We need a new showpiece for the makers and robot clubs who buy our kits: a tabletop robot that folds into a vertical take-off aircraft. It has three forms: the aircraft lying on the table, a half-way form on its legs with the body still flat, and an upright robot. It should change between them on its own motors and hold either standing form for five minutes at a show. The thrust has to be real and has to turn from up to forward. I'd love it to hover. If it can't at this size, tell me by how much it falls short.

As an aircraft it must fit our carry case, 350 x 350 x 130 mm inside. Aim for 650 g ready to run. It runs indoors on the two-cell 7.4 V packs our customers already charge, with an XT30 connector. People will lean in close, so nobody should be able to touch a blade tip from the side, and the rotors must stop if the radio link drops.

We'll build about 30 a year. We're a small 3D-printing workshop: there is no money for moulds, and one person puts each robot together with hand tools and a drill press. Circuit boards can be ordered in. Try to keep bought parts and material under €300 a robot.

## Design

**What has to fold, and what has to lift**

Three forms from one set of limbs means many driven joints, and these will be a large share of the mass. I count nineteen: one body fold, three in each arm, two in each wing and four in each leg. A metal-geared micro servo weighs 13.4 g, so nineteen take 255 g of the 650 g. Each gives 0.22 N m at stall and about 0.11 N m steadily on 6 V. The €300 aim speaks against a second, dearer type for the hips, so every load must fit this servo.

Hover comes first, because it sets the layout. I expect about 1.3 N from two 50 mm rotors in line, and the robot will weigh about 7.1 N. At equal power, thrust grows with diameter to the power 2/3. Two such pairs lifting 3.55 N each would need 50 x (3.55/1.3)^1.5 = 226 mm, and two of those side by side are wider than the case. The folded form is tighter still. The wings swing back about axes 75 mm apart, so the pods end up 75 mm apart too. I give up hover and keep fans that push and steer.

Each wing therefore carries a pod of two opposed 50 mm propellers in 52 mm bores. One rotor per pod would be lighter, but the second adds thrust without a wider ring. A 30 mm fan in each foot adds about 0.15 N, and the foot tilts to steer it.

**Raising the chest without tipping it**

With a plain waist hinge, the chest would turn 110 degrees with the trunk, and another servo would have to level it. I make the trunk one bar of a parallelogram and a belly link the other, so one servo raises the chest and keeps it level. The bars are 49.6 mm long. Chest, head and arms come to about 181 g, so the servo holds 0.181 x 9.81 x 0.0496 = 0.09 N m at worst, against 0.11. The trunk's own weight adds less than 0.01. A horn on the trunk pulls the head back along a rail on the deck, which needs no motor.

**Wings and pods**

The pod axis is 85.5 mm from the wing axis. Thrust of 1.3 N forward gives 0.11 N m, the whole steady rating of the wing servo, so the spread wing rests against a post on the keel. A pivot above the servo takes the bending. The tilt axis passes through the pod's centre, so thrust puts almost no torque on the tilt servo.

A pod's corner reaches 42 mm from its centre, and the folded pods have only 37.5 mm each to the middle plane. They would touch half-way through a tilt, so the controller opens the wings to 85 degrees first.

The ducts keep fingers from the blades at the side, but open ends would let them in. Both ends of each pod and foot fan are therefore barred, with slots of 4 mm at most. The lower duct has its bars between the spokes, and the foot duct has a ring round its motor. The other two ends must stay open until the propeller is in, so each gets a grille with four screws. A push of 10 N bends the middle of the pod's grille by about 0.8 mm, and it stands 1.5 mm above the propeller's screws.

**Legs**

Hip and knee are 36 mm apart. A plain ankle hinge would turn the sole whenever the foot moved fore and aft. I use a second parallelogram: a 20.5 mm crank and an equal stay carry the calf, which stays parallel to the knee link. Half the weight on the crank is 3.55 N x 20.5 mm = 0.07 N m. Hip and knee are the hard ones. I estimate 0.10 and 0.09 N m in the half-way form, and 0.05 and 0.07 upright.

The arms are easy. Even with all 68 g of an arm taken at the elbow, 68 mm out, the shoulder holds 0.045 N m.

**Gripping nineteen splines**

Servo horns would put a second joint at every axis, between horn and link. Instead each link has a half bore that takes the bare 4.8 mm spline, closed by a cap with two screws. The same cap serves all nineteen. At stall the rim of the spline carries 0.22/0.0024 = 92 N, too much to leave to friction, so seat and cap are broached with eleven ridges that enter the spline's grooves.

Most joints get a screw opposite the spline as a second bearing. Upper arm, hip and pod tilt hang on the servo's own bearing. At hip and pod a wide-headed screw in the spline's end keeps the link on. The loaded parallelogram pins turn on 3 mm brass sleeves clamped by their screws. The eyes are printed small, then reamed to 3.03 mm in the legs and drilled to 3.1 elsewhere.

**Material and printing**

At 30 a year with no moulds, every piece we make is filament-printed, and the boards are ordered in. PLA is the default: stiff, cheap and easy to print. It creeps under a clamp and softens when warm, so the spline-gripping links, the caps, the pelvis and the foot ducts are PETG. A pod motor loses perhaps 13.5 W flat out and may run 70 K above the room. In a 20 °C room that makes 90 °C, only some 10 K below the softening of ASA, and the duct holds a spinning rotor. The pod ducts are therefore unblended polycarbonate, which softens near 140 °C but is harder to print.

Printing sets the shapes. Most arms and forks lie on the bed so that they bend along their layers. Thigh, ankle crank, knee links, stay and foot shells are symmetric enough to serve both sides, which cuts the number of different prints.

**Power and leads**

The 850 mAh pack, 60 x 30 x 15 mm, slides into the pelvis behind a sprung catch. Its XT30 plug stands out on the right and is the main switch. Four pod motors at 5 A and two foot motors at 1 A take up to 22 A. The servos bring that to 23 A at work, and to 35 A for a moment if all stall. A 30 A fuse guards the supply, and each speed controller has its own 7 A fuse.

Thirteen stalled servos draw 9.1 A from a 10 A converter, and the six in the arms draw 4.2 A from one of 5 A. One board in the trunk drives the thirteen. The controller board in the chest drives the arms and throttles. Leg servo leads enter the pelvis at its tail and wing servo leads through a notch on top. Both run forward into the trunk, where a cable tie takes the bending at the waist. Leads hang in loops at the joints so that they can pay out.

**Putting it together**

The pelvis is filled first: fuse, soldered loom, converters, fold and hip servos. Keels close its sides, then the belly link goes on. Legs are built aside and clamped to the hips, then the feet go on. Wing servos, trunk, wings and pods follow. The trunk stays open until its leads are plugged in, then gets its cover. Chest, arms, deck with head, and battery come last. Each servo is driven to its drawn angle before its link is clamped. For service, two cap screws free a link from its spline, after any second bearing is out, and at the hip the screw in the spline's end. A pod slides off sideways from behind its screw.

**Check against the brief**

- Carry case, 350 x 350 x 130 mm: met. The aircraft is 289 mm long, 313 mm over the pod screws and 113 mm high. A tilted pod stays within that height.
- 650 g: missed. My estimate is about 720 g. More than 70 g must go. Dropping the foot fans and their tilt servos saves 39 g in servos, motors, propellers and speed controllers, and plainer feet would have to save the rest, over 30 g. Would the buyer give up these fans or accept about 720 g?
- Hover: missed. The two pods lift 2 x 1.3 = 2.6 N against 7.1 N, so it falls 4.5 N short, before what the grilles take. The foot fans blow backward in the aircraft and lift nothing.
- Thrust from up to forward: met. The pod turns 120 degrees, from 20 behind upright to 100 ahead. Its 1.3 N is an estimate, to be measured before release.
- Changing form on its own motors: missed in part. It can't rise from the table, so a hand holds it clear while the legs swing down. Would the buyer pay for a motor-driven lifting stand instead? The two head crests are also spread by hand. They can stay shut in all three forms, so they need no motor.
- Five minutes standing: to be tested. In the half-way form the hip holds 0.10 N m and the body fold nearly as much, which leaves little below 0.11.
- Blade tips shielded from the side: met on all six rotors. Every blade turns inside its duct. The widest gap at the side, 4.5 mm between a pod's two ducts, is too narrow for a finger and lies above the lower blades. Bars too close for a finger shut both ends of each pod and foot fan as well. Their cost in thrust has to be measured.
- Rotors stop without radio: to be tested. Without the receiver's signal the throttles should shut and the servos hold their pose.
- 7.4 V pack with XT30: met for packs of 60 x 30 x 15 mm that can give 23 A. Are the customers' packs of this kind?
- €300: not costed. One servo type, one cap, shared prints and no moulds serve it, but the whole parts list must be priced before release.
- One person, hand tools and a drill press: to be tried on the first robot. The work is drilling, reaming, broaching, soldering and screwing, and its hours aren't worked out yet.

Weak spots remain. The half-way form only stands and can't lift a foot. Upright, one leg would need about 0.17 N m at the knee for a step, above the steady rating. The servos have no brakes, so the robot sags when power goes. A low-pack warning, in time for a hand to hold it, isn't in the model yet and must be added. The pod ducts still need a long full-throttle test with the grilles on, which slow the cooling air.

**Not yet drawn**

The model that follows has neither plainer feet without fans nor a lifting stand. Both wait for the buyer's answers, which hold up its release. The low-pack warning is missing too, but needs no answer.

design.py (build123d, millimetres) builds the pieces and their assembly, and ends with product, the parts list, where each made piece names the folder of its shop programs. Its other words: bodies: what moves as one, the first standing still; joins: how the copies of a body hold; joints: a tree, each at 0 in the pose drawn; stops: copies that meet at the end of a range; loops: pins that close a linkage; cables: drawn only; order: each copy with the way it comes from, and how far; show: about six seconds of the product at work; yearly: how many are made in a year; spec: the ratings, loads, sizes and flows of such a product; drives: what moves each axis; tools: tool points with their payload; balances: it walks, flies, swims or balances. Part 1 of 4:

FILE: design.py
"""Nezha MS: a printed robot that folds into a VTOL aircraft, drawn as the aircraft.

It faces -y, so its left side is +x. Handed pieces are drawn for the left and mirrored.
"""
import math
from collections import defaultdict
from typing import NamedTuple

from build123d import *

X, Y, Z = Vector(1, 0, 0), Vector(0, 1, 0), Vector(0, 0, 1)
HERE = Vector(0, 0, 0)
CUT = Mode.SUBTRACT
SIDES = {1: "left", -1: "right"}

# Fits of printed pieces
PLAY = 0.3  # between faces that pass each other
POCKET = 0.2  # round a servo case
SCREW_D, SMALL = 2, 1.7  # thread-forming screws, which lock themselves; each enters two diameters or more
PILOT_D, CLEAR_D = {SCREW_D: 1.65, SMALL: 1.45}, {SCREW_D: 2.3, SMALL: 2.05}
HEAD_D, HEAD_H = {SCREW_D: 3.8, SMALL: 3.2}, {SCREW_D: 1.66, SMALL: 1.4}
PAN_HEAD, SOCKET_HEAD, WAFER_HEAD = (4, 1.6), (3.8, 2), (6, 1.2)  # M2 machine screws: ISO 7045, ISO 4762, and a servo's horn screw
SPARE_HOLE_D, PIN_HOLE_D = 1.65, 1.2
LEAD_IN, BLEND = 0.3, 0.6
END_PLAY = 0.2  # under the head of a pivot screw
EYE_R, BOSS_R, IDLER_R = 3, 2.5, 4  # round a pivot screw, a fixing screw and an idler screw
PILOT_EXTRA = 0.8  # past a screw's tip
LEAD_HOLE_R, RECESS_D = 2.2, 4
# Loaded pivots turn on a brass sleeve, which their screw clamps to the floor of a seat
SLEEVE_BORE, SLEEVE_D, SLEEVE_SEAT_D = 2.2, 3, 3.1
SHORT_SLEEVE, SLEEVE_L, LONG_SLEEVE = 4, 6, 12
REAMED_EYE, DRILLED_EYE = 3.03, 3.1  # the legs' eyes, and those that must line up with a second bearing

# Micro servo, MG90S: origin under the ears on the output's axis, the short end and the lead at +x
SERVO_L, SERVO_W = 22.8, 12.2
SERVO_SHORT = 6.1
SERVO_LONG = SERVO_L - SERVO_SHORT
SERVO_DOWN, SERVO_UP = 16, 6.8
EAR_OUT, EAR_T, EAR_HOLE, EAR_CORNER = 4.7, 2.5, 2.5, 1.5
COLLAR_D, COLLAR_TOP = 11.6, 10.8
IDLER_COVER_D, IDLER_COVER_AT = 5.6, 6.6
SPLINE_D, SPLINE_TOP, SPLINE_TEETH, TOOTH_DEPTH = 4.8, 15, 21, 0.25
LEAD_DOWN, LEAD_WINDOW, PLUG_WINDOW = 12, 5, 8.4
LEAD_GROOVE = (1, 4)  # out from the case, and wide: the lead passes in it, laid flat
SHORT_EAR_SHIFT = 0.2  # that ear's small screw stands outward in its hole, which leaves a wall to the groove
HALF_SERVO = SERVO_W / 2
POST_T, POST_TIP_HALF, SERVO_ROOM = 4.8, 4, 0.5
SHORT_POST = (SERVO_SHORT + POCKET, SERVO_SHORT + POCKET + POST_T)
LONG_POST = (SERVO_LONG + POCKET, SERVO_LONG + POCKET + POST_T)

# Spline clamp, the same on all nineteen servos
CLAMP = (11, 15.4)  # where a link lies along the output
CAP_L, CAP_H, CAP_GAP, CAP_SCREW_AT = 13, 5.4, 0.2, 4.1
# Cap and seat have eleven ridges in the spline's grooves. At stall these bear 9 MPa, and part the clamp with 25 N a screw.
RIDGES_WITHIN = 45  # degrees from either crown, so that the halves close straight

# Axes, as drawn
WAIST = Vector(0, 39, 80)
TRUNK_SPAN = Vector(0, 49, 8)
CHEST = WAIST - TRUNK_SPAN
BELLY_DROP = Vector(0, -15, -20)
FOLD = WAIST + BELLY_DROP + X * 8.9
HEAD = Vector(0, -61.5, 92.2)
SHOULDER = Vector(41, 2, 86)
UPPER_ARM = Vector(65.7, -9.6, 97.6)
ARM_LENGTH, ARM_ANGLE = 43.6, 39
ARM_WAY = Vector(-math.sin(math.radians(ARM_ANGLE)), -math.cos(math.radians(ARM_ANGLE)), 0)
ELBOW = UPPER_ARM + ARM_WAY * ARM_LENGTH
WING = Vector(37.5, 48, 57.5)
TILT = Vector(75, WING.Y, 63)
POD = Vector(123, TILT.Y, TILT.Z)
POD_LEAN = 6
KNEE = Vector(45, 81, 72)
KNEE_SPAN = 26
THIGH_LENGTH, CRANK_LENGTH = 36, 20.5
PELVIS_HALF = 16.5
HIP = Vector(PELVIS_HALF, KNEE.Y, KNEE.Z - THIGH_LENGTH)
ANKLE = KNEE + Y * KNEE_SPAN
STAY_PIN = Vector(0, KNEE_SPAN / 2, -3.7)  # from the knee

# Pelvis and keels
BAY_FLOOR, BAY_ROOF = (26.8, 29.7), (45.2, 47.5)
BAY_FRONT, ROOF_FRONT, HIP_ROOF_T = -1.2, 9.4, 1.8
BAY_LIP, BAY_LIP_L, BAY_LIP_FLAT = 1.3, 3.3, 0.8  # 0.8 more than the pack's headroom
TONGUE_HALF, TONGUE_SLIT, TONGUE_ROOT, TONGUE_TAB, ROOF_LEAD_IN = 5, 2, 30, 5, (3, 1.2)
PELVIS_TOP = (68.3, 73.3)
PELVIS_FRONT = 34
TAIL = (76, 78.5)
TAIL_BOSS = (62, 87)
TAIL_SLOPE = Location((0, TAIL[1], PELVIS_TOP[1]), (-45, 0, 0))  # the tail cover's face, y running down it
TAIL_COVER_Y, TAIL_COVER_T, TAIL_KNUCKLE_R, TAIL_NOTCH_END = (-16, 12.5), 2, 2.5, -9.5
TAIL_PAD_HALF, TAIL_PAD_Y, TAIL_PAD_H, TAIL_RIB_W, TAIL_RIB_FROM = 4.5, (1, 11.5), 1.2, 1.8, -6.5
TAIL_LEDGE_Y, TAIL_SPINE_DEPTH = (-21, -14), 10
NOTCH_HALF, NOTCH_FLOOR = 5, 80
RAMP_FRONT, RAMP_T, GUSSET_FRONT, GUSSET_T = 54, 3, 48, 2
TOP_WINDOW_X, TOP_WINDOW_Y, TAIL_WINDOW_X, TAIL_WINDOW_Z = (1.5, 10.5), (46.7, 68), 4, (54.5, 66.5)
BULKHEAD_PILLAR, KEEL_HOLE, KEEL_HOLE_R, KEEL_HOLE_RUN = 4, (36, 50.4), 2.8, 6.5  # a speed controller passes on its wires
WAIST_LUG, WAIST_R = (10.5, 15.7), 4.5
KEEL = (PELVIS_HALF, PELVIS_HALF + 3)
KEEL_BOSSES, KEEL_BOSS_L, KEEL_BOSS_R = [(15, 47.9), (56, 47.9), (15, 27.1)], 6, 2.6  # the last holds the bay's floor
KEEL_FIN = [(22.5, 29), (30, 23), (23, 0), (28, 0), (40, 22), (38.5, 27)]
KEEL_NOSE, KEEL_REAR, KEEL_TOP = [(10, 65), (-3.5, 47), (-3.5, 42.5), (8, 42.5), (12, 38.5), (12, 29)], TAIL[0], 65  # notched, to grip the pack
RAIL_T, RAIL_H = 1.8, 6
WING_STOP_X, WING_STOP_T, WING_STOP_Z = (11.5, 14.5), 4, (3, 8)  # from the wing servo
HINGE_BLOCK_W, HINGE_BLOCK_TOP, HINGE_BLOCK_R = 11, 80, 4
HINGE_FLANGE_T, HINGE_FLANGE_Z, HINGE_SCREW_AT = 2.5, (67.8, 73.8), 10.5

# Trunk, chest and shoulder frames: from the chest pivot
TRUNK_WALL = (16, 18.5)
TRUNK_FRONT, TRUNK_REAR, TRUNK_BOTTOM, TRUNK_TOP = (-5, -3), 40.5, -4, 14.5
TRUNK_BRACE, TRUNK_WINDOW_Z, BOARD_POSTS_Y = (2.5, 3), (4, 12), ((TRUNK_FRONT[1], 3.2), (33.8, TRUNK_REAR))
TIE_AT, TIE_LOOP, TIE_W, TIE_T, TIE_HEAD = Vector(0, TRUNK_REAR + 1.5, 9.5), (17.6, 7.6), 2.5, 1, (4.5, 3.5, 3)
TIE_TONGUE_HALF, TIE_TONGUE_L = 3, 4
HORN_PIN, HORN_X, HORN_ROOT_TOP = (-16, -1.3), (3.7, 8.7), 3.5
COVER_T, COVER_HALF, COVER_SHOULDER, COVER_REAR = 2.2, 17.5, 3, 39
COVER_PIN, COVER_LUG_T, COVER_SCREW_AT, COVER_HOLE_AT = (-5, 19), 4.2, (16, 37), (12, 37)
COVER_TAB_HALF, COVER_TAB_L, COVER_TAB_RISE, COVER_TAB_SLOT = 9, 3.5, 0.8, (7, 1.7)
GROOVE_HALF, GROOVE_W, GROOVE_DEPTH, GROOVE_FIRST, GROOVE_PITCH, GROOVES = 11, 1.8, 1, 13.8, 3.6, 4
BELLY_BAR = (FOLD.X + CLAMP[0], FOLD.X + CLAMP[1])
BELLY_R, BELLY_PLATE, BELLY_PLATE_TOP, BELLY_BOSS_L = 4.5, (1, 12), 0.2, 2.5
FOLD_RANGE = 110
CHEST_HALF, CHEST_Y, CHEST_Z, CHEST_WALL = 28, (-49.5, -17), (-4, 17), 1.8
CHEST_SIDE_HOLES = [(-37, 13), (-24, 13), (-35, 4)]
CHEST_WINDOW_HALF, CHEST_WINDOW_SILL, FLOOR_SLOT_X, FLOOR_SLOT_HALF = 18, 5, 20, 9
DECK_T, DECK_CORNER, DECK_SCREW_IN = 2, 1, 2.5
DECK_SPARE_HOLES, DECK_SPARE_D = [(-23, -25), (-23, -41)], 2
FRAME_WALL = (BELLY_BAR[1] + PLAY, CHEST_HALF)
FRAME_TOP, FRAME_BOTTOM, FRAME_FRONT_T = 21, 7.5, 2
FRAME_SCREWS_Y, FRAME_SCREWS_Z = -14, (1, 8.5)
FRAME_LUG_T, FRAME_LUG_REAR, FRAME_STEP_Z, FRAME_HEEL = 5, -11.3, 12, [(10, FRAME_BOTTOM), (4, -3.5)]

# Head: from under its chin. The trunk's horn draws it back 15 along a rail and tips it by 20 degrees
HEAD_BOTTOM, HEAD_TOP, HEAD_HALF = 2.8, 18.5, 8.7
NOSE = (-7.5, -1.5)
NOSE_SECTION = [(3.5, HEAD_BOTTOM), (11, 10.3), (4.5, HEAD_TOP - 0.4)]
NOSE_HOLE_D, NOSE_HOLE_Z, NOSE_HOLE_DEPTH = 3.6, 8.4, 8
HEAD_REAR, CREST_REAR, CREST_T = 32, 34.5, 1.7
CREST_HALF, CREST_FLAT, CREST_SEAM, CREST_GAP = 19.5, 5.5, 0.3, 0.8
CREST_INSIDE = [(CREST_HALF - 2.2, HEAD_BOTTOM), (CREST_FLAT - 0.7, HEAD_TOP - CREST_T)]
CREST_EYE, CREST_EYE_DEPTH, CREST_EDGE = [(8.3, 4.2), (15.8, 4.2), (12.3, 8.2)], 1, 0.5
CREST_WEB_L, CREST_WEB_END = 11, 31
CREST_GUIDE, CREST_GUIDE_WALL = (13.5, 6), 1.5  # a second screw, 10.4 from the pivot, runs in a slot and stops at its ends
CREST_PIN, CREST_LEDGE_T, CREST_LEDGE_R, CREST_SPREAD, CREST_RELIEF = (12.5, -4.4), 2, 2.4, 15, 4.2
WAVE_WASHER = (1.8, 4, 0.5)  # the room it takes, pressed down from a free height of 0.9
CHIN_PIN, CHIN_R, CHIN_LUG, CHIN_SEAT_X = Vector(0, 0, -0.4), 2.2, (1.7, 5.5), 4.6
GUIDE_HALF, GUIDE_SLOPE, GUIDE_RUN = CHIN_LUG[0] - PLAY, 14, (-3, 16.8)
GUIDE_WAY = Vector(0, math.cos(math.radians(GUIDE_SLOPE)), math.sin(math.radians(GUIDE_SLOPE)))
GUIDE_ENDS = [CHIN_PIN + GUIDE_WAY * run for run in GUIDE_RUN]
DECK_WAY_L, DECK_WAY_DEPTH = 12, 1
NECK_T, NECK_R, NECK_SEAT, NECK_SEAT_T, NECK_SWING = 2.7, 2.7, (35, 41.5), 4.6, 1.2
TAIL_TAB_T, NECK_SCREW_X = 2.4, 5

# Arms
BRACKET_T, BRACKET_WALL_T, BRACKET_LIP_T, BRACKET_POST_X, BRACKET_PLATE_Z = 4, 3.1, 1.4, 4, (-4.5, 15)
BRACKET_LIP_L, BRACKET_LIP_Z, BRACKET_WALL_Z, BRACKET_HOLES = 2, 4, 3, (4.5, 12)
CARRIER_FLOOR_T, CARRIER_LIP_T, CARRIER_LIP_TOP, CARRIER_HOLES_X, CARRIER_POST_HOLE_Z = 4, 1.3, -10.3, (8, 31), -13
FOREARM_X, FOREARM_BLOCK, FOREARM_ARM_T, FOREARM_CORNER = (-7.5, 6.3), (-16.7, -12.7), 2, 0.8
SHIELD_L, SHIELD_OUTER, SHIELD_SEAM, SHIELD_TIP, SHIELD_Z = 95, 46.5, 1.6, 1.3, (-11.6, -9.6)
SHIELD_HEEL, SHIELD_TIP_R = 2, 0.6
SHIELD_FLANGE_T, SHIELD_FLANGE_H, SHIELD_SCREWS_Z = 4, 9, -17.4
SHIELD_RIB_L, SHIELD_RIB_H, SHIELD_RIB_ROOT, SHIELD_RIB_END = 88, (3, 1.4), (-17, FOREARM_X[1]), (-36.8, -33.6)

# Wings: from the wing servo
WING_TOP, WING_BOTTOM = 25.5, -9.5
CRADLE_BACK_T, CRADLE_FRONT, CRADLE_GUSSET_H = 2.5, -9.3, 10
GUARD_X, GUARD_Y, GUARD_T = (0.5, 32.5), (-20, -9.5), 1.9
GUARD_PIN, GUARD_EAR_T, GUARD_EAR_TOP, GUARD_LUG_H = (35.3, -16.5), 2.5, 21.5, 6
GUARD_HOLE_Y, GUARD_HOLES_Z = -15.5, (2.5, 9.5)
GUARD_SIDE_SCREW, GUARD_SIDE_HOLE_Z, GUARD_SIDE_LUG = (-11.4, 6), 11.3, (5.5, 4)
GUARD_RELIEF = (11, -14)
SLOT_W, SLOT_PITCH, SLOTS, SLOT_ANGLE, SLOTS_Z, SLOT_MARGIN = 0.8, 6, 4, -45, 6, 2.8

# Pods: from the tilt axis, z along the thrust
DUCT_BORE, DUCT_D, LIP_D, LIP_H, LIP_R = 52, 56, 61, 3, 1.2
UPPER_DUCT, LOWER_DUCT = (0.5, 24.5), (-23.5, -4)
SPIDER_T, SPOKE_W, HUB_D, PEDESTAL_H = 4, 3.4, 15.4, 3
RIBS, RIB_W, RIB_T, RIB_R = 4, 5.6, 4, 30.4
STRIP_T, STRIP_Z, STRIP_CORNER = 1.8, (-23, 19.5), 0.5
STRIP_SCREWS_Z, BAR_SCREWS_Z = (15.5, 4.5, -9, -19.5), (17.5, 10.5, -10.5, -19.5)
BAR_T, BAR_W, BAR_TOP, BAR_SEAT_T = 3.8, 6, 20, 5
WIRE_WINDOW_Y, WIRE_WINDOW_Z = (6, 9.4), (1.9, 3.1)  # holds the upper motor's wires clear of the lower propeller
# Grilles: their slots are too narrow for a finger, and a pod's bars stand 1.5 above its propeller's screws
GRILLE_SLOT, GRILLE_BAR, GRILLE_T, GRILLE_H, GRILLE_LUG_R = 4, 1.2, 3, 4, 2.1

# Motor 1103 and propellers
MOTOR_D, MOTOR_H, MOTOR_BASE_T, MOTOR_PCD = 14, 10.5, 2.2, 9
STATOR_D, SHAFT_D, SHAFT_L = 11, 1.5, 4
CLIP_D, CLIP_T, SHAFT_TAIL, CLIP_ROOM = 3, 0.3, 0.9, (4, 1.6)  # under the base
PROP_HUB_D, PROP_HUB_H, PROP_SCREW_AT = 8.6, 4, 2.5
POD_PROP_D, POD_BLADES, FOOT_PROP_D, FOOT_BLADES = 50, 5, 29.6, 4

# Legs
LEG_PLATE = (25, KNEE.X - SERVO_DOWN)
KNEE_INNER = (22.3, LEG_PLATE[0] - PLAY)
KNEE_OUTER = (KNEE.X + CLAMP[0], KNEE.X + CLAMP[1])
KNEE_R, KNEE_BAR_T, KNEE_BAR_Z, KNEE_SCREW_UP = 5.5, 4.6, (-6.5, 7), 3
KNEE_OUTER_TOP, KNEE_CORNER, KNEE_RECESS, CRANK_CORNER = 6.5, 1.5, 0.4, 2.5
KNEE_DIMPLES_X, KNEE_DIMPLE_DEPTH = (38, 46.8), 0.6
THIGH_GUSSET = (3, 5)
STAY = (16.9, 19.7)
STAY_BOSS_R, STAY_BOSS_L, CRANK_WAIST_HALF = 2.2, 3.6, 5.2
CALF_CHEEK, KNUCKLE_FROM, KNUCKLE_R = (STAY[1] + PLAY, KNEE_INNER[1]), 17.7, 3.5

# Shin and foot: from the tilt axis, y toward the sole
FOOT_BORE, FOOT_DUCT_D, FOOT_DUCT = 31, 34.6, (48, 77)
FOOT_GRILLE_T, SOLE_SCREW_AT = 2, (6, 16.8)
PAD_HALF, PAD_FACE, PAD_FROM = 15, 19.2, 54
SHELL_T, SHELL_HALF, SHELL_Y, SHELL_SIDE_FROM, TOE_W, TOE_H = 1.6, 23, (51, 90), 56, 4, 5
SHELL_TOP_W, SHELL_CORNER, SHELL_HOLE = 4, 1.2, (83, 16)
FOOT_FACE = PAD_FACE + SHELL_T
FOOT = Vector(41, 44, FOOT_FACE + HEAD_H[SMALL])
FOOT_SERVO_Z = -6.5  # the servo folds with the shin, and so lies under the wing in the aircraft rather than behind it
STRAP_HALF, STRAP_APEX, STRAP_POST_HALF, STRAP_POST_W = 6, (27, 32.5), 4.2, 5.6
YOKE_Y, YOKE_HALF, YOKE_LEG_T = (14, 18.6), 9, 3.8
BRIDGE_T, BRIDGE_W = 3, 4.6
SHIN_T, SHIN_R, SHIN_BOSS_R, SHIN_SCREWS_Y = 2.4, 2.8, 2.6, (16.3, 29.5, 42)
FOOT_SCREWS_Y, SHELL_SCREW_X = (58, 73), 11.5
CALF_HALF, CALF_PLATE_T, CALF_RECESS, CALF_SPINE, CALF_ARM = 6, 3, 1, (22.9, 27), (46.5, 54.4)
CALF_ARM_BEVEL, CALF_GUSSET, CALF_RISE_UNDER, CALF_RISE_OVER = (4.4, 1.7), (6, 2.5), (14, 26), (10.5, 23)

# Electrics
BATTERY = (30, 60, 15)
CONVERTER, ARM_CONVERTER = (20, 20, 8), (20, 11, 5)
CONTROLLER = (22, 11, 3.5)
RECEIVER = (12, 12, 3)
BALANCE_PLUG, BALANCE_PLUG_AT = (10, 4, 7.5), (5, 8)  # JST XH, tucked against the pack's end: x and z on the pack
XT30_W, XT30_H, XT30_L, XT30_PLUG_L, XT30_NOSE, XT30_PITCH, XT30_SHELL_T = 10.2, 5.2, 12.4, 8, 5, 5, 0.7
XT30_Y, XT30_Z, XT30_FIT, XT30_WALL, XT30_LIP, XT30_STOP = 3, 44, 0.15, 1.4, 0.9, (6, 4.3, 9)  # the stop's width, and its bottom and top over the socket's
XT30_AT = Vector(-PELVIS_HALF - XT30_FIT - XT30_L, XT30_Y, XT30_Z)  # the socket's mouth looks out through the right keel
CONVERTER_AT, ARM_CONVERTER_AT = Vector(0, 59, BAY_ROOF[1]), Vector(0, FOLD.Y + LONG_POST[1], 62.3)
BRANCH_FUSE_D, BRANCH_FUSE_L, BRANCH_FUSES_X, BRANCH_FUSES_Y = 2.8, 7.1, (2.4, 5.5, 8.6), 63
FUSE_AT, FUSE_HOLDER, FUSE_TAGS_PITCH, FUSE_TAG_HOLE_D, FUSE_TAG_L = Vector(0, TAIL[1], 50.6), (6.7, 7.4, 16), 9.9, 3.6, 5.5
FUSE_BODY, FUSE_BLADE, FUSE_BLADE_PITCH = (3.8, 8.8, 10.9), (0.8, 7, 2.8), 8.1  # mini blade fuse, ISO 8820-3
FOOT_CONTROLLER_AT, POD_CONTROLLERS_Z = Vector(KEEL[0], 65.5, 60.5), (1.5, 14.5)
RECEIVER_AT = Vector(8.5, sum(CHEST_Y) / 2, CHEST_Z[1] - RECEIVER[2])
BOARD_T, BOARD_CORNER, BOARD_HOLE_D = 1.6, 1, 2.2
SERVO_BOARD, SERVO_BOARD_AT, SERVO_BOARD_HOLES = (31, 42), Vector(0, 18.5, -2.3), (12.5, 18)
MAIN_BOARD, MAIN_BOARD_AT, MAIN_BOARD_HOLES = (42.5, 28), Vector(0, sum(CHEST_Y) / 2, 1), (12.6, 11)  # the arms' plugs pass beside it
PH_PITCH, PH_W, PH_H = 2, 4.5, 8  # JST PH header with its plug
# sockets: reference, then x, y, turn and ways on the board
SERVO_BOARD_SOCKETS = {f"J{k + 1}": (x, y, 0, 3) for k, (x, y) in enumerate(
    [(x, y) for x in (10, -10) for y in (12, 6, 0, -6, -12)] + [(0, 12), (0, 6), (0, -12)])} | {"J14": (-4.2, -18, 0, 4)}
MAIN_BOARD_SOCKETS = {f"J{k + 1}": (x, y, 90, 3) for k, (x, y) in enumerate(
    (x, y) for x in (18, -18) for y in (9.1, 0, -9.1))} | {"J7": (0, 10.8, 0, 7), "J8": (4.5, -10.8, 0, 4), "J9": (-5.5, -10.8, 0, 3)}
SERVO_BOARD_WIRE_PADS, MAIN_BOARD_WIRE_PADS, PAD_PITCH, PAD_HOLE_D = (0, 18), (-10.8, 4.6), 4.8, 1.6
PROGRAM_PADS_AT, PROGRAM_PITCH, PROGRAM_PADS, PROGRAM_WINDOW = (0, -6.7), 2.54, 6, (18, 5)  # under the controller board


class Screw(NamedTuple):
    """Where a head bears, the way it faces, the screw's length, and how much of that passes freely."""
    at: Vector
    out: Vector
    length: int
    grip: float
    d: float = SCREW_D
    kind: str = "Screw"
    sleeve: int = 0  # the length of the sleeve under its head
    eye: float = DRILLED_EYE  # the hole that turns on that sleeve


def pivot(at, out, length, grip, d=SCREW_D, **sleeve):
    """A screw that serves as a pin, bare or in a sleeve: its head stays clear of the eye that turns on it."""
    return Screw(at + out * END_PLAY, out, length, grip + END_PLAY, d, **sleeve)


def moved(screws, place):
    place = place if isinstance(place, Location) else Location(place)
    turn = Location((0, 0, 0), place.orientation)
    return [s._replace(at=(place * Location(s.at)).position, out=(turn * Location(s.out)).position) for s in screws]


def flip(side, v):
    return Vector(side * v.X, v.Y, v.Z)


def both(screws):
    return [s._replace(at=flip(side, s.at), out=flip(side, s.out)) for side in SIDES for s in screws]


def ear_screws(at, out, short, ends=1):
    """The long ear's screw, and the short ear's if there are two."""
    ears = ((-SERVO_LONG - EAR_HOLE, SCREW_D), (SERVO_SHORT + EAR_HOLE + SHORT_EAR_SHIFT, SMALL))
    return [Screw(at + short * reach + out * EAR_T, out, 8, EAR_T, d) for reach, d in ears[:ends]]


def cap_screws(at, out, toward):
    middle = at + out * sum(CLAMP) / 2 + toward * CAP_H
    return [Screw(middle + out.cross(toward) * way * CAP_SCREW_AT, toward, 10, CAP_H + CAP_GAP, SMALL) for way in (1, -1)]


def horn_screw(at, out):
    """In the spline's end; its wide head keeps a link on that has no second bearing."""
    return [Screw(at + out * SPLINE_TOP, out, 5, 0, kind="Horn screw")]


def motor_screws(grip, length, count):
    ways = [math.radians(360 / count * k) for k in range(count)]
    return [Screw(Vector(math.cos(a), math.sin(a), 0) * MOTOR_PCD / 2 - Z * grip, -Z, length, grip, kind="Motor screw") for a in ways]


# Screws of the pelvis, in the product's frame
KEEL_SCREWS = [Screw(Vector(KEEL[1], y, z), X, 8, KEEL[1] - KEEL[0]) for y, z in (*KEEL_BOSSES, TAIL_BOSS)]
HINGE_SCREWS = [Screw(Vector(KEEL[1] + HINGE_FLANGE_T, WING.Y + way * HINGE_SCREW_AT, sum(PELVIS_TOP) / 2), X, 10, KEEL[1] - KEEL[0] + HINGE_FLANGE_T) for way in (1, -1)]
WING_PIVOT = [Screw(WING + Z * (SPLINE_TOP + SLEEVE_L), Z, 10, SLEEVE_L, kind="Spline screw", sleeve=SLEEVE_L)]
WAIST_PIVOT = [pivot(WAIST + X * TRUNK_WALL[1], X, 8, TRUNK_WALL[1] - WAIST_LUG[1], sleeve=SHORT_SLEEVE)]
FOLD_IDLER = [pivot(Vector(-BELLY_BAR[1], FOLD.Y, FOLD.Z), -X, 14, BELLY_BAR[1] - PELVIS_HALF, sleeve=SLEEVE_L)]
# from the tail's slope
TAIL_SCREWS = [Screw(Vector(0, -3.3, 0), Z, 6, TAIL_COVER_T, SMALL), *both([Screw(Vector(2.2, 8.5, TAIL_PAD_H), Z, 8, TAIL_COVER_T + TAIL_PAD_H, SMALL)])]
# from the chest pivot
COVER_SCREWS = [*both([Screw(Vector(TRUNK_WALL[1], *COVER_PIN), X, 6, TRUNK_WALL[1] - TRUNK_WALL[0], SMALL)]),
                Screw(Vector(*COVER_SCREW_AT, TRUNK_TOP + COVER_T), Z, 6, COVER_T, SMALL)]
SERVO_BOARD_SCREWS = both([Screw(SERVO_BOARD_AT + Vector(SERVO_BOARD_HOLES[0], way * SERVO_BOARD_HOLES[1], 0), -Z, 6, BOARD_T) for way in (1, -1)])
MAIN_BOARD_SCREWS = both([Screw(MAIN_BOARD_AT + Vector(MAIN_BOARD_HOLES[0], way * MAIN_BOARD_HOLES[1], BOARD_T), Z, 6, BOARD_T) for way in (1, -1)])
DECK_SCREWS = both([Screw(Vector(CHEST_HALF - DECK_SCREW_IN, y, CHEST_Z[1] + DECK_T), Z, 6, DECK_T) for y in (CHEST_Y[0] + DECK_SCREW_IN, CHEST_Y[1] - DECK_SCREW_IN)])
FLOOR_SCREWS = [s._replace(at=Vector(s.at.X, s.at.Y, CHEST_Z[0]), out=-Z) for s in DECK_SCREWS]
FRAME_SCREWS = [Screw(Vector(FRAME_WALL[1], FRAME_SCREWS_Y, z), X, 8, FRAME_WALL[1] - FRAME_WALL[0]) for z in FRAME_SCREWS_Z]
CHEST_PIVOT = [pivot(X * FRAME_WALL[1], X, 10, FRAME_WALL[1] - BELLY_BAR[1], sleeve=SLEEVE_L)]
BELLY_PIVOT = [pivot(BELLY_DROP + X * FRAME_WALL[1], X, 10, FRAME_WALL[1] - BELLY_BAR[1], sleeve=SLEEVE_L)]
NECK_X = (HORN_X[1] + PLAY, HORN_X[1] + PLAY + NECK_T)
HORN_PIVOTS = both([pivot(Vector(NECK_X[1], *HORN_PIN), X, 8, NECK_T + PLAY, SMALL)])
NECK_ROOM_HALF, NECK_ROOM_Y = NECK_X[1] + END_PLAY + HEAD_H[SMALL] + PLAY, (HORN_PIN[0] - NECK_R - PLAY, CHEST_Y[1])
# from the head
NECK_SCREWS = both([Screw(Vector(NECK_SCREW_X, sum(NECK_SEAT) / 2, HEAD_BOTTOM + TAIL_TAB_T), Z, 6, TAIL_TAB_T, SMALL)])
CHIN_SCREW = [Screw(CHIN_PIN + X * CHIN_SEAT_X, X, 10, CHIN_SEAT_X + CHIN_LUG[0], SMALL)]
CREST_SCREW = [Screw(Vector(*CREST_PIN, HEAD_BOTTOM - CREST_LEDGE_T - WAVE_WASHER[2]), -Z, 6, CREST_LEDGE_T + WAVE_WASHER[2], SMALL)]
CREST_GUIDE_SCREW = [pivot(Vector(*CREST_GUIDE, HEAD_BOTTOM - CREST_LEDGE_T), -Z, 6, CREST_LEDGE_T, SMALL)]
# from the shoulder and from the elbow
BRACKET_FRONT = -SERVO_DOWN - BRACKET_T
SHOULDER_IDLER = [pivot(Y * (BRACKET_FRONT - PLAY - FRAME_FRONT_T), -Y, 6, FRAME_FRONT_T + PLAY, SMALL)]
CARRIER_BOTTOM = -SERVO_DOWN - CARRIER_FLOOR_T
FOREARM_BOTTOM = CARRIER_BOTTOM - PLAY - FOREARM_ARM_T
ELBOW_IDLER = [pivot(Z * FOREARM_BOTTOM, -Z, 6, FOREARM_ARM_T + PLAY, SMALL)]
SHIELD_SCREWS = [Screw(Vector(x, FOREARM_BLOCK[0] - SHIELD_FLANGE_T, SHIELD_SCREWS_Z), -Y, 8, SHIELD_FLANGE_T) for x in (FOREARM_X[0] + EYE_R, FOREARM_X[1] - EYE_R)]
# from the wing servo and from the pod's centre
GUARD_SCREWS = [Screw(Vector(*GUARD_PIN, GUARD_EAR_TOP), Z, 8, GUARD_EAR_T, SMALL), Screw(Vector(*GUARD_PIN, WING_BOTTOM), -Z, 8, GUARD_EAR_T, SMALL)]
GUARD_SIDE_SCREWS = [Screw(Vector(GUARD_X[1], *GUARD_SIDE_SCREW), X, 6, GUARD_T, SMALL)]
STRIP_SCREWS = [Screw(Vector(RIB_R + STRIP_T, 0, z), X, 6, STRIP_T, SMALL) for z in STRIP_SCREWS_Z]
STRIP_TURNS = (-90, 0, 90)
BAR_SCREWS = [Screw(Vector(-RIB_R - BAR_T, 0, z), -X, 8, BAR_T, SMALL) for z in BAR_SCREWS_Z]
POD_GRILLE_SCREWS = [Screw(way * (RIB_R - RIB_T / 2) + Z * (UPPER_DUCT[1] + GRILLE_H), Z, 8, GRILLE_H, SMALL) for way in (X, -X, Y, -Y)]
POD_MOTORS = {"upper": Location(Z * (UPPER_DUCT[0] + SPIDER_T + PEDESTAL_H), (0, 0, 45)), "lower": Location(Z * (LOWER_DUCT[0] + SPIDER_T), (0, 0, 45))}
POD_MOTOR_SCREWS = motor_screws(SPIDER_T, 6, 4)
PROP_SCREWS = [Screw(Vector(way * PROP_SCREW_AT, 0, MOTOR_H + PROP_HUB_H), Z, 6, PROP_HUB_H, kind="Propeller screw") for way in (1, -1)]
# from the knee's or the ankle's axis, x from the middle plane
KNEE_AXIS, ANKLE_AXIS = Vector(0, KNEE.Y, KNEE.Z), Vector(0, ANKLE.Y, ANKLE.Z)
KNEE_IDLER = [pivot(X * (KNEE_INNER[0] + KNEE_RECESS), -X, 6, LEG_PLATE[0] - KNEE_INNER[0] - KNEE_RECESS, SMALL)]
KNEE_OUTER_SCREWS = [Screw(Vector(KNEE_OUTER[1], STAY_PIN.Y, z), X, 10, CLAMP[1] - CLAMP[0], SMALL) for z in (KNEE_SCREW_UP, STAY_PIN.Z)]
KNEE_INNER_SCREW = [Screw(Vector(KNEE_INNER[0], STAY_PIN.Y, KNEE_SCREW_UP), -X, 8, KNEE_INNER[1] - KNEE_INNER[0], SMALL)]
STAY_TOP_PIVOT = [pivot(STAY_PIN + X * STAY[0], -X, 14, KNEE_INNER[1] - STAY[0], sleeve=SLEEVE_L, eye=REAMED_EYE)]
STAY_PIVOT = [pivot(STAY_PIN + Vector(STAY[0], 0, -CRANK_LENGTH), -X, 10, CALF_CHEEK[0] - STAY[0], sleeve=SLEEVE_L, eye=REAMED_EYE)]
CRANK_PIVOT = [pivot(Vector(KNUCKLE_FROM, 0, -CRANK_LENGTH), -X, 18, LEG_PLATE[0] - KNUCKLE_FROM, sleeve=LONG_SLEEVE, eye=REAMED_EYE)]
# from the foot's tilt axis
YOKE_LEG = (FOOT_SERVO_Z + SERVO_DOWN + PLAY, FOOT_SERVO_Z + SERVO_DOWN + PLAY + YOKE_LEG_T)
CALF_PLATE = (YOKE_LEG[1] + PLAY, YOKE_LEG[1] + PLAY + CALF_PLATE_T)
FOOT_IDLER = [pivot(Z * (CALF_PLATE[1] - CALF_RECESS), Z, 6, CALF_PLATE_T - CALF_RECESS + PLAY, SMALL)]
POST_SCREWS = [Screw(Vector(0, YOKE_Y[0], way * STRAP_POST_HALF / 2), -Y, 10, YOKE_Y[1] - YOKE_Y[0]) for way in (1, -1)]
SHIN_SCREWS = [Screw(Vector(YOKE_HALF + SHIN_T, y, 0), X, length, grip, SMALL) for y, length, grip in zip(SHIN_SCREWS_Y, (6, 10, 6), (SHIN_T, YOKE_HALF + SHIN_T - STRAP_HALF, SHIN_T))]
STRAP_SCREWS = [Screw(Vector(0, y, way * FOOT_FACE), Z * way, 5, SHELL_T, SMALL) for way in (1, -1) for y in FOOT_SCREWS_Y]
SHELL_SCREWS = [Screw(Vector(SHELL_SCREW_X, y, way * FOOT_FACE), Z * way, 6, SHELL_T, SMALL) for way in (1, -1) for y in FOOT_SCREWS_Y]
SOLE_SCREWS = both([Screw(Vector(SOLE_SCREW_AT[0], FOOT_DUCT[1] + FOOT_GRILLE_T, way * SOLE_SCREW_AT[1]), Y, 6, FOOT_GRILLE_T, SMALL) for way in (1, -1)])
FOOT_MOTOR = Location(Plane(Y * FOOT_DUCT[0], x_dir=Z, z_dir=Y))
FOOT_MOTOR_SCREWS = motor_screws(BRIDGE_T, 5, 2)
# Eyes that turn on a sleeve, in each piece's own frame: they are printed small, and drilled or reamed
TRUNK_EYES = both(moved(WAIST_PIVOT, -CHEST))
FRAME_EYES = [*CHEST_PIVOT, *BELLY_PIVOT]
BELLY_EYES = moved(FOLD_IDLER, -WAIST - BELLY_DROP)
HINGE_EYES = moved(WING_PIVOT, -WING)
STAY_EYES = moved([*STAY_TOP_PIVOT, *STAY_PIVOT], -STAY_PIN)
CALF_EYES = moved(CRANK_PIVOT, ANKLE_AXIS - FOOT)
# Spline seats, likewise: the servo's place, its axis, and the side of the cap. Their ridges are broached
CAP_SEAT = (-X * sum(CLAMP) / 2, X, Z)
BELLY_SEAT = (X * FOLD.X, X, -Z)
FRAME_SEAT, BRACKET_SEAT, FOREARM_SEAT = (SHOULDER - CHEST, Y, Z), (UPPER_ARM - SHOULDER, Z, Y), (HERE, Z, X)
WING_SEAT, POD_SEAT = (HERE, Z, -Y), (X * (TILT.X - POD.X), X, Y)
HIP_SEAT, YOKE_SEAT = (Vector(HIP.X, 0, -THIGH_LENGTH), X, -Z), (Z * FOOT_SERVO_Z, -Z, -Y)
KNEE_SEATS = [(Vector(KNEE.X, way * KNEE_SPAN / 2, 0), X, Z) for way in (1, -1)]


# ---------------------------------------------------------------- features
def half(size):
    return -size, size


def shifted(span, by):
    return span[0] + by, span[1] + by


def negative(span):
    return -span[1], -span[0]


def symmetric(points):
    return [*points, *((-u, v) for u, v in reversed(points))]


def block(x, y, z, mode=Mode.ADD):
    """A box between three pairs of faces."""
    with Locations(tuple(sum(span) / 2 for span in (x, y, z))):
        Box(*(abs(span[1] - span[0]) for span in (x, y, z)), mode=mode)


def across(axis, at):
    """The sketch plane square to an axis: (y, z) across X, (x, z) across Y, (x, y) across Z."""
    return Plane.YZ.offset(at) if axis == X else Plane.XZ.offset(-at) if axis == Y else Plane.XY.offset(at)


def prism(axis, span, points, mode=Mode.ADD):
    """An outline, extruded along an axis."""
    with BuildSketch(across(axis, span[0])) as outline:
        Polygon(*points, align=None)
    extrude(outline.sketch, amount=span[1] - span[0], dir=axis, mode=mode)


def boss(axis, span, centre, radius, mode=Mode.ADD):
    with BuildSketch(across(axis, span[0])) as disc:
        with Locations(tuple(centre)):
            Circle(radius)
    extrude(disc.sketch, amount=span[1] - span[0], dir=axis, mode=mode)


def link(axis, span, start, end, radius, mode=Mode.ADD):
    """A bar with round ends about two centres."""
    run = Vector(*end) - Vector(*start)
    with BuildSketch(across(axis, span[0])) as bar:
        with Locations(Vector(*start) + run / 2):
            SlotCenterToCenter(run.length, 2 * radius, rotation=math.degrees(math.atan2(run.Y, run.X)))
    extrude(bar.sketch, amount=span[1] - span[0], dir=axis, mode=mode)


def grille_bars(axis, span, wall_r):
    """Bars across a round opening, on either side of a spoke; they end inside its wall."""
    pitch = GRILLE_SLOT + GRILLE_BAR
    first = SPOKE_W / 2 + pitch - GRILLE_BAR / 2
    for k in range(int((wall_r - first) / pitch) + 1):
        at = first + k * pitch
        reach = math.sqrt(wall_r**2 - at**2)
        for way in (1, -1):
            low, high = shifted(half(GRILLE_BAR / 2), way * at)
            prism(axis, span, [(-reach, low), (reach, low), (reach, high), (-reach, high)])


def bore(at, out, diameter, depth):
    with Locations(Plane(at, z_dir=out)):
        Cylinder(diameter / 2, depth, align=(Align.CENTER, Align.CENTER, Align.MAX), mode=CUT)


def lead_in(at, out, diameter):
    with Locations(Plane(at, z_dir=out)):
        Cone(diameter / 2, diameter / 2 + LEAD_IN, LEAD_IN, align=(Align.CENTER, Align.CENTER, Align.MAX), mode=CUT)


def clearance_holes(screws):
    for s in screws:
        bore(s.at, s.out, CLEAR_D[s.d], s.grip)


def eyes(screws):
    for s in screws:
        bore(s.at, s.out, s.eye, s.grip)


def sleeve_seats(screws):
    for s in screws:
        bore(s.at, s.out, SLEEVE_SEAT_D, s.sleeve)


def pilot_holes(screws):
    for s in screws:
        mouth, seated = s.at - s.out * s.grip, s.sleeve > s.grip
        bore(mouth, s.out, PILOT_D[s.d], s.length - s.grip + PILOT_EXTRA)
        lead_in(mouth, s.out, SLEEVE_SEAT_D if seated else PILOT_D[s.d])
        if seated:
            sleeve_seats([s])


def servo_pocket(at, out, short, depth=SERVO_DOWN, grooved=False):
    """Room for an MG90S case under its ears, with a lead-in; a pocket that is closed all round is grooved for the lead."""
    mouth = Plane(at + short * (SERVO_SHORT - SERVO_LONG) / 2, x_dir=short, z_dir=-out)
    with BuildSketch(mouth) as room:
        Rectangle(SERVO_L + 2 * POCKET, SERVO_W + 2 * POCKET)
        if grooved:
            Rectangle(SERVO_L / 2 + LEAD_GROOVE[0], LEAD_GROOVE[1], align=(Align.MIN, Align.CENTER))
    extrude(room.sketch, amount=depth, mode=CUT)
    with BuildSketch(mouth) as rim:
        Rectangle(SERVO_L + 2 * (POCKET + LEAD_IN), SERVO_W + 2 * (POCKET + LEAD_IN))
    extrude(rim.sketch, amount=LEAD_IN, taper=45, mode=CUT)


def spline(at, out, toward, span, within=90, mode=Mode.ADD):
    """The MG90S's 21-tooth spline, with a groove at `toward`; only those within an angle of that line are drawn."""
    angles = [360 / SPLINE_TEETH * k for k in range(SPLINE_TEETH)]
    with BuildSketch(Plane(at + out * span[0], x_dir=toward, z_dir=out)) as outline:
        Circle(SPLINE_D / 2)
        with Locations(*(Rot(0, 0, angle) * Pos(SPLINE_D / 2, 0) for angle in angles if min(angle % 180, -angle % 180) <= within)):
            RegularPolygon(TOOTH_DEPTH, 4, mode=CUT)
    extrude(outline.sketch, amount=span[1] - span[0], mode=mode)


def horn_screw_recess(at, out):
    bore(at + out * CLAMP[1], out, WAFER_HEAD[0] + 2 * POCKET, CLAMP[1] - SPLINE_TOP + END_PLAY / 2)


def spline_seat(at, out, toward):
    """Half a ridged bore for the spline of the servo at `at`, with the room for a cap on that side, and the cap's pilots."""
    thick = CLAMP[1] - CLAMP[0]
    with Locations(Plane(at + out * sum(CLAMP) / 2 - toward * CAP_GAP, x_dir=out, z_dir=toward)):
        Box(thick, CAP_L + 2 * POCKET, 2 * CAP_H, align=(Align.CENTER, Align.CENTER, Align.MIN), mode=CUT)
    spline(at, out, toward, CLAMP, RIDGES_WITHIN, CUT)
    lead_in(at + out * CLAMP[0], -out, SPLINE_D)
    pilot_holes(cap_screws(at, out, toward))


def right_hand(piece):
    return mirror(piece, about=Plane.YZ)


# ---------------------------------------------------------------- pelvis
def make_clamp_cap():
    """Its recess faces outward under a horn screw, and elsewhere the servo."""
    with BuildPart() as cap:
        block(half((CLAMP[1] - CLAMP[0]) / 2), half(CAP_L / 2), (CAP_GAP, CAP_H))
        chamfer(cap.edges().filter_by(Axis.Y).group_by(Axis.Z)[-1], LEAD_IN)
        spline(*CAP_SEAT, CLAMP, RIDGES_WITHIN, CUT)
        horn_screw_recess(*CAP_SEAT[:2])
        clearance_holes(cap_screws(*CAP_SEAT))
    return cap.part


def make_pelvis():
    """One section across: battery bay, hip block, fold servo posts, the top with its notch, and the seat of the tail cover."""
    wide = half(PELVIS_HALF)
    hip_front, hip_rear = shifted(negative(LONG_POST), HIP.Y), shifted(SHORT_POST, HIP.Y)
    fold_front, bulkhead = shifted(negative(SHORT_POST), FOLD.Y), shifted(LONG_POST, FOLD.Y)
    hip_top, fold_z = HIP.Z + HALF_SERVO + POCKET, shifted(half(HALF_SERVO + POCKET), FOLD.Z)
    boss_y, boss_z = TAIL_BOSS
    with BuildPart() as pelvis:
        # the pack lies on two fixed rails; a tongue between them carries its catch, and a finger presses that down with 5 N
        block(wide, (BAY_FRONT, hip_rear[1]), BAY_FLOOR)
        block(half(TONGUE_HALF), (BAY_FRONT - BAY_LIP_L - TONGUE_TAB, BAY_FRONT), BAY_FLOOR)
        prism(X, half(TONGUE_HALF), [(BAY_FRONT, BAY_FLOOR[1]), (BAY_FRONT, BAY_FLOOR[1] + BAY_LIP), (BAY_FRONT - BAY_LIP_FLAT, BAY_FLOOR[1] + BAY_LIP), (BAY_FRONT - BAY_LIP_L, BAY_FLOOR[1])])
        for side in SIDES:
            link(Z, BAY_FLOOR, *((side * (TONGUE_HALF + TONGUE_SLIT / 2), y) for y in (BAY_FRONT, TONGUE_ROOT)), TONGUE_SLIT / 2, CUT)
        prism(X, wide, [(ROOF_FRONT, BAY_ROOF[1]), (ROOF_FRONT, BAY_ROOF[0] + ROOF_LEAD_IN[1]), (ROOF_FRONT + ROOF_LEAD_IN[0], BAY_ROOF[0]), (TAIL[1], BAY_ROOF[0]), (TAIL[1], BAY_ROOF[1])])
        # a shoulder behind the battery socket takes the push of its plug
        shoulder = (-PELVIS_HALF, XT30_STOP[0] - PELVIS_HALF)
        block(shoulder, (XT30_Y - XT30_W / 2, fold_front[0]), shifted(XT30_STOP[1:], XT30_Z))
        for post in (hip_front, hip_rear):
            block(wide, post, (BAY_FLOOR[1], hip_top))
        block(wide, (hip_front[0], TAIL[1]), (hip_top, BAY_ROOF[0]))
        block(wide, (TAIL[1], hip_rear[1]), (hip_top, hip_top + HIP_ROOF_T))
        block((-PELVIS_HALF, FOLD.X), fold_front, (BAY_ROOF[1], fold_z[1]))
        block((-PELVIS_HALF, FOLD.X - SERVO_DOWN - POCKET), (fold_front[1], FOLD.Y + 2 * EYE_R), (BAY_ROOF[1], fold_z[1]))
        block(wide, bulkhead, (BAY_ROOF[1], PELVIS_TOP[0]))
        block(wide, (PELVIS_FRONT, TAIL[0]), PELVIS_TOP)
        block(wide, TAIL, (BAY_ROOF[1], PELVIS_TOP[1]))
        with Locations(TAIL_SLOPE):
            block(wide, TAIL_LEDGE_Y, (-2 * TAIL_COVER_T, 0))
            block(wide, (TAIL_COVER_Y[0] - PLAY, TAIL_COVER_Y[1]), half(TAIL_COVER_T), CUT)
            block(half(TAIL_WINDOW_X), (TAIL_RIB_FROM, TAIL_PAD_Y[1]), (-TAIL_SPINE_DEPTH, -TAIL_COVER_T))
        prism(X, wide, [(RAMP_FRONT, PELVIS_TOP[1]), (RAMP_FRONT + RAMP_T, PELVIS_TOP[1]), (boss_y, boss_z), (boss_y - BOSS_R, boss_z)])
        boss(X, wide, TAIL_BOSS, EYE_R)
        prism(X, half(GUSSET_T / 2), [(GUSSET_FRONT, PELVIS_TOP[1]), (RAMP_FRONT + 2, PELVIS_TOP[1]), (RAMP_FRONT + 3.5, NOTCH_FLOOR)])
        for span in (WAIST_LUG, negative(WAIST_LUG)):
            boss(X, span, (WAIST.Y, WAIST.Z), WAIST_R)
            prism(X, span, [(WAIST.Y - WAIST_R, PELVIS_TOP[1]), (RAMP_FRONT + 1, PELVIS_TOP[1]), (WAIST.Y + 3, WAIST.Z + 3), (WAIST.Y - WAIST_R, WAIST.Z)])
        for side in SIDES:
            for centre in KEEL_BOSSES:
                boss(X, (side * (PELVIS_HALF - KEEL_BOSS_L), side * PELVIS_HALF), centre, KEEL_BOSS_R)
            relief = (side * WAIST_LUG[1], side * PELVIS_HALF)
            block(relief, shifted(half(HALF_SERVO + PLAY), WING.Y), (WING.Z - PLAY, PELVIS_TOP[1]), CUT)
            block(relief, bulkhead, (WING.Z - PLAY, PELVIS_TOP[0]), CUT)
            servo_pocket(flip(side, HIP), X * side, Y, grooved=True)
            block(shifted(half(LEAD_WINDOW / 2), side * (HIP.X - LEAD_DOWN)), hip_rear, shifted(half(PLUG_WINDOW / 2), HIP.Z), CUT)
        block((FOLD.X, PELVIS_HALF), bulkhead, fold_z, CUT)
        servo_pocket(FOLD, X, -Y, grooved=True)
        # ways for the leads
        block(half(NOTCH_HALF), (RAMP_FRONT, TAIL[0]), (NOTCH_FLOOR, boss_z + EYE_R), CUT)
        block(shifted(half(LEAD_WINDOW / 2), FOLD.X - LEAD_DOWN), fold_front, (FOLD.Z - LEAD_WINDOW / 2, fold_z[1]), CUT)
        block(half(XT30_W / 2), fold_front, (BAY_ROOF[1], BAY_ROOF[1] + XT30_H), CUT)
        for side in SIDES:
            block((side * TOP_WINDOW_X[0], side * TOP_WINDOW_X[1]), TOP_WINDOW_Y, PELVIS_TOP, CUT)
            block((side * TAIL_WINDOW_X, side * PELVIS_HALF), TAIL, TAIL_WINDOW_Z, CUT)
            block((side * BULKHEAD_PILLAR, side * PELVIS_HALF), bulkhead, (BAY_ROOF[1], fold_z[0]), CUT)
            boss(Y, TAIL, (side * FUSE_TAGS_PITCH / 2, FUSE_AT.Z), FUSE_TAG_HOLE_D / 2, CUT)
        pilot_holes(both([*KEEL_SCREWS, *HINGE_SCREWS, *WAIST_PIVOT, *ear_screws(HIP, X, Y, 2)]))
        pilot_holes([*ear_screws(FOLD, X, -Y, 2), *FOLD_IDLER, *moved(TAIL_SCREWS, TAIL_SLOPE)])
    return pelvis.part

def make_tail_cover():
    """Closes the way of the leads, which go in through its notch."""
    foot = TAIL_COVER_Y[1]
    with BuildPart() as cover:
        block(half(PELVIS_HALF), TAIL_COVER_Y, (-TAIL_COVER_T, 0))
        block(half(TAIL_PAD_HALF), TAIL_PAD_Y, (0, TAIL_PAD_H))
        fillet(cover.faces().sort_by(Axis.Z)[-1].edges().filter_by(Axis.X), BLEND)
        for side in SIDES:
            block((side * (TAIL_PAD_HALF - TAIL_RIB_W), side * TAIL_PAD_HALF), (TAIL_RIB_FROM, TAIL_PAD_Y[0] + BLEND), (0, TAIL_PAD_H))
            boss(X, (side * NOTCH_HALF, side * PELVIS_HALF), (foot, TAIL_KNUCKLE_R - TAIL_COVER_T), TAIL_KNUCKLE_R)
        block(half(NOTCH_HALF), (TAIL_COVER_Y[0], TAIL_NOTCH_END), (-TAIL_COVER_T, 0), CUT)
        clearance_holes(TAIL_SCREWS)
    return cover.part


def keel(driven):
    """Side of the pelvis, with the landing fin and the frame of the wing servo."""
    window = shifted(half(HALF_SERVO + POCKET), WING.Y)
    hip_ear = HIP.Y - LONG_POST[1]
    frame_z = (WING.Z - RAIL_H, WING.Z)
    with BuildPart() as plate:
        prism(X, KEEL, [*KEEL_NOSE, *KEEL_FIN, (hip_ear, KEEL_FIN[-1][1]), (hip_ear, BAY_ROOF[0]), (KEEL_REAR, BAY_ROOF[0]),
                        (KEEL_REAR, PELVIS_TOP[1]), (TAIL_BOSS[0] + 2, TAIL_BOSS[1] + 2), (TAIL_BOSS[0] - 2.5, TAIL_BOSS[1] + 1.5),
                        (window[1], PELVIS_TOP[1] + 3), (window[1], WING.Z), (window[0], WING.Z), (window[0], PELVIS_TOP[1]),
                        (PELVIS_FRONT, PELVIS_TOP[1]), (PELVIS_FRONT, KEEL_TOP)])
        boss(X, KEEL, TAIL_BOSS, EYE_R)
        prism(Z, frame_z, [(KEEL[1], window[0] - RAIL_T), (WING.X + SHORT_POST[0] + 1, window[0] - RAIL_T), (WING.X + SHORT_POST[1], WING.Y - POST_TIP_HALF),
                           (WING.X + SHORT_POST[1], WING.Y + POST_TIP_HALF), (WING.X + SHORT_POST[0] + 1, window[1] + RAIL_T), (KEEL[1], window[1] + RAIL_T)])
        boss(X, KEEL, KEEL_BOSSES[2], EYE_R)
        # the spread wing rests against this post, which takes the pod's forward thrust off the servo
        stop_y = (WING.Y - WING_STOP_T, WING.Y)
        block(shifted((SHORT_POST[1] - BOSS_R, WING_STOP_X[1]), WING.X), stop_y, frame_z)
        block(shifted(WING_STOP_X, WING.X), stop_y, (WING.Z, WING.Z + WING_STOP_Z[1]))
        servo_pocket(WING, Z, X, RAIL_H, grooved=True)
        link(X, KEEL, KEEL_HOLE, (KEEL_HOLE[0] - KEEL_HOLE_RUN, KEEL_HOLE[1]), KEEL_HOLE_R, CUT)
        if driven:
            link(X, KEEL, (FOLD.Y, FOLD.Z), (FOLD.Y, KEEL_TOP), COLLAR_D / 2 + SERVO_ROOM, CUT)
            boss(X, KEEL, (FOLD.Y + IDLER_COVER_AT, FOLD.Z), IDLER_COVER_D / 2 + SERVO_ROOM, CUT)
        else:
            idler = both(FOLD_IDLER)[1:]
            clearance_holes(idler)
            sleeve_seats(idler)
            # the battery socket lies in a tube, behind a lip that takes the pull of its plug
            mouth = -XT30_AT.X + XT30_FIT
            for span, inset, mode in (((KEEL[0], mouth + XT30_LIP), -XT30_FIT - XT30_WALL, Mode.ADD), ((KEEL[0], mouth), -XT30_FIT, CUT), ((mouth, mouth + XT30_LIP), XT30_SHELL_T - XT30_FIT, CUT)):
                block(span, shifted(half(XT30_W / 2 - inset), XT30_Y), (XT30_Z + inset, XT30_Z + XT30_H - inset), mode)
        clearance_holes([*KEEL_SCREWS, *HINGE_SCREWS])
        pilot_holes(ear_screws(WING, Z, X, 2))
    return plate.part


def make_left_keel():
    return keel(driven=True)


def make_right_keel():
    return right_hand(keel(driven=False))


def make_left_hinge_block():
    keel_face, height = KEEL[1] - WING.X, (CLAMP[1] + PLAY, HINGE_BLOCK_TOP - WING.Z)
    with BuildPart() as hinge:
        block((keel_face, HINGE_BLOCK_W / 2), half(HINGE_BLOCK_W / 2), height)
        fillet(hinge.edges().filter_by(Axis.Z).group_by(Axis.X)[-1], HINGE_BLOCK_R)
        chamfer(hinge.faces().sort_by(Axis.Z)[-1].edges().sort_by(Axis.X)[1:], BLEND)
        block((keel_face, keel_face + HINGE_FLANGE_T), half(HINGE_SCREW_AT + EYE_R), shifted(HINGE_FLANGE_Z, -WING.Z))
        eyes(HINGE_EYES)
        bore(Z * height[1], Z, PAN_HEAD[0] + 2 * PLAY, height[1] - HINGE_EYES[0].at.Z + END_PLAY)
        clearance_holes(moved(HINGE_SCREWS, -WING))
    return hinge.part


def make_right_hinge_block():
    return right_hand(make_left_hinge_block())


# ---------------------------------------------------------------- trunk and chest
def make_trunk():
    waist = (TRUNK_SPAN.Y, TRUNK_SPAN.Z)
    inside = half(TRUNK_WALL[0])
    with BuildPart() as trunk:
        for side in SIDES:
            wall = (side * TRUNK_WALL[0], side * TRUNK_WALL[1])
            prism(X, wall, [(TRUNK_FRONT[0], TRUNK_BOTTOM), (TRUNK_REAR - 1, TRUNK_BOTTOM), (TRUNK_REAR + 2.5, waist[1] - WAIST_R), (waist[0], waist[1] - WAIST_R),
                            (waist[0], waist[1] + WAIST_R), (TRUNK_REAR, TRUNK_TOP), (TRUNK_FRONT[0], TRUNK_TOP)])
            boss(X, wall, waist, WAIST_R)
            link(X, wall, COVER_PIN, (COVER_PIN[0] + BOSS_R, TRUNK_TOP - 2), BOSS_R)
            boss(X, (side * TRUNK_WALL[1], side * BELLY_BAR[1]), (0, 0), IDLER_R)
            for y in BOARD_POSTS_Y:
                block((side * (SERVO_BOARD_HOLES[0] - BOSS_R), side * TRUNK_WALL[0]), y, (SERVO_BOARD_AT.Z + BOARD_T, TRUNK_TOP))
        block(inside, TRUNK_FRONT, (TRUNK_BOTTOM, TRUNK_TOP))
        block(inside, (TRUNK_REAR - TRUNK_BRACE[0], TRUNK_REAR), (TRUNK_TOP - TRUNK_BRACE[1], TRUNK_TOP))
        block(half(TIE_TONGUE_HALF), (TRUNK_REAR, TRUNK_REAR + TIE_TONGUE_L), (TRUNK_TOP - TRUNK_BRACE[1], TIE_AT.Z + TIE_LOOP[1] / 2))
        block(half(SERVO_BOARD_HOLES[0] - BOSS_R), TRUNK_FRONT, TRUNK_WINDOW_Z, CUT)
        # the horn's two cheeks move the head; the chest's leads hang between them
        for cheek in (HORN_X, negative(HORN_X)):
            boss(X, cheek, HORN_PIN, NECK_R)
            prism(X, cheek, [(HORN_PIN[0], HORN_PIN[1] - NECK_R), (TRUNK_FRONT[0], TRUNK_BOTTOM), (TRUNK_FRONT[0], HORN_ROOT_TOP), (HORN_PIN[0], HORN_PIN[1] + NECK_R)])
        eyes(TRUNK_EYES)
        clearance_holes(COVER_SCREWS[:2])
        pilot_holes([*both(CHEST_PIVOT), *HORN_PIVOTS, *SERVO_BOARD_SCREWS, COVER_SCREWS[2]])
    return trunk.part


def make_trunk_cover():
    top = TRUNK_TOP + COVER_T
    with BuildPart() as cover:
        block(half(TRUNK_WALL[0]), (TRUNK_FRONT[0], COVER_REAR), (TRUNK_TOP, top))
        block(half(COVER_HALF), (COVER_SHOULDER, COVER_REAR), (TRUNK_TOP, top))
        boss(Z, (TRUNK_TOP, top), COVER_SCREW_AT, BOSS_R)
        block(half(COVER_TAB_HALF), (COVER_REAR, COVER_REAR + COVER_TAB_L), (TRUNK_TOP, top + COVER_TAB_RISE))
        block(half(COVER_TAB_SLOT[0]), (COVER_REAR, COVER_REAR + COVER_TAB_SLOT[1]), (top - GROOVE_DEPTH, top + COVER_TAB_RISE), CUT)
        for side in SIDES:
            lug = (side * (TRUNK_WALL[0] - COVER_LUG_T), side * TRUNK_WALL[0])
            boss(X, lug, COVER_PIN, BOSS_R)
            block(lug, shifted(half(BOSS_R), COVER_PIN[0]), (TRUNK_TOP, COVER_PIN[1]))
        for k in range(GROOVES):
            block(half(GROOVE_HALF), shifted(half(GROOVE_W / 2), GROOVE_FIRST - k * GROOVE_PITCH), (top - GROOVE_DEPTH, top), CUT)
        boss(Z, (TRUNK_TOP, top), COVER_HOLE_AT, PIN_HOLE_D / 2, CUT)
        pilot_holes(COVER_SCREWS[:2])
        clearance_holes(COVER_SCREWS[2:])
    return cover.part
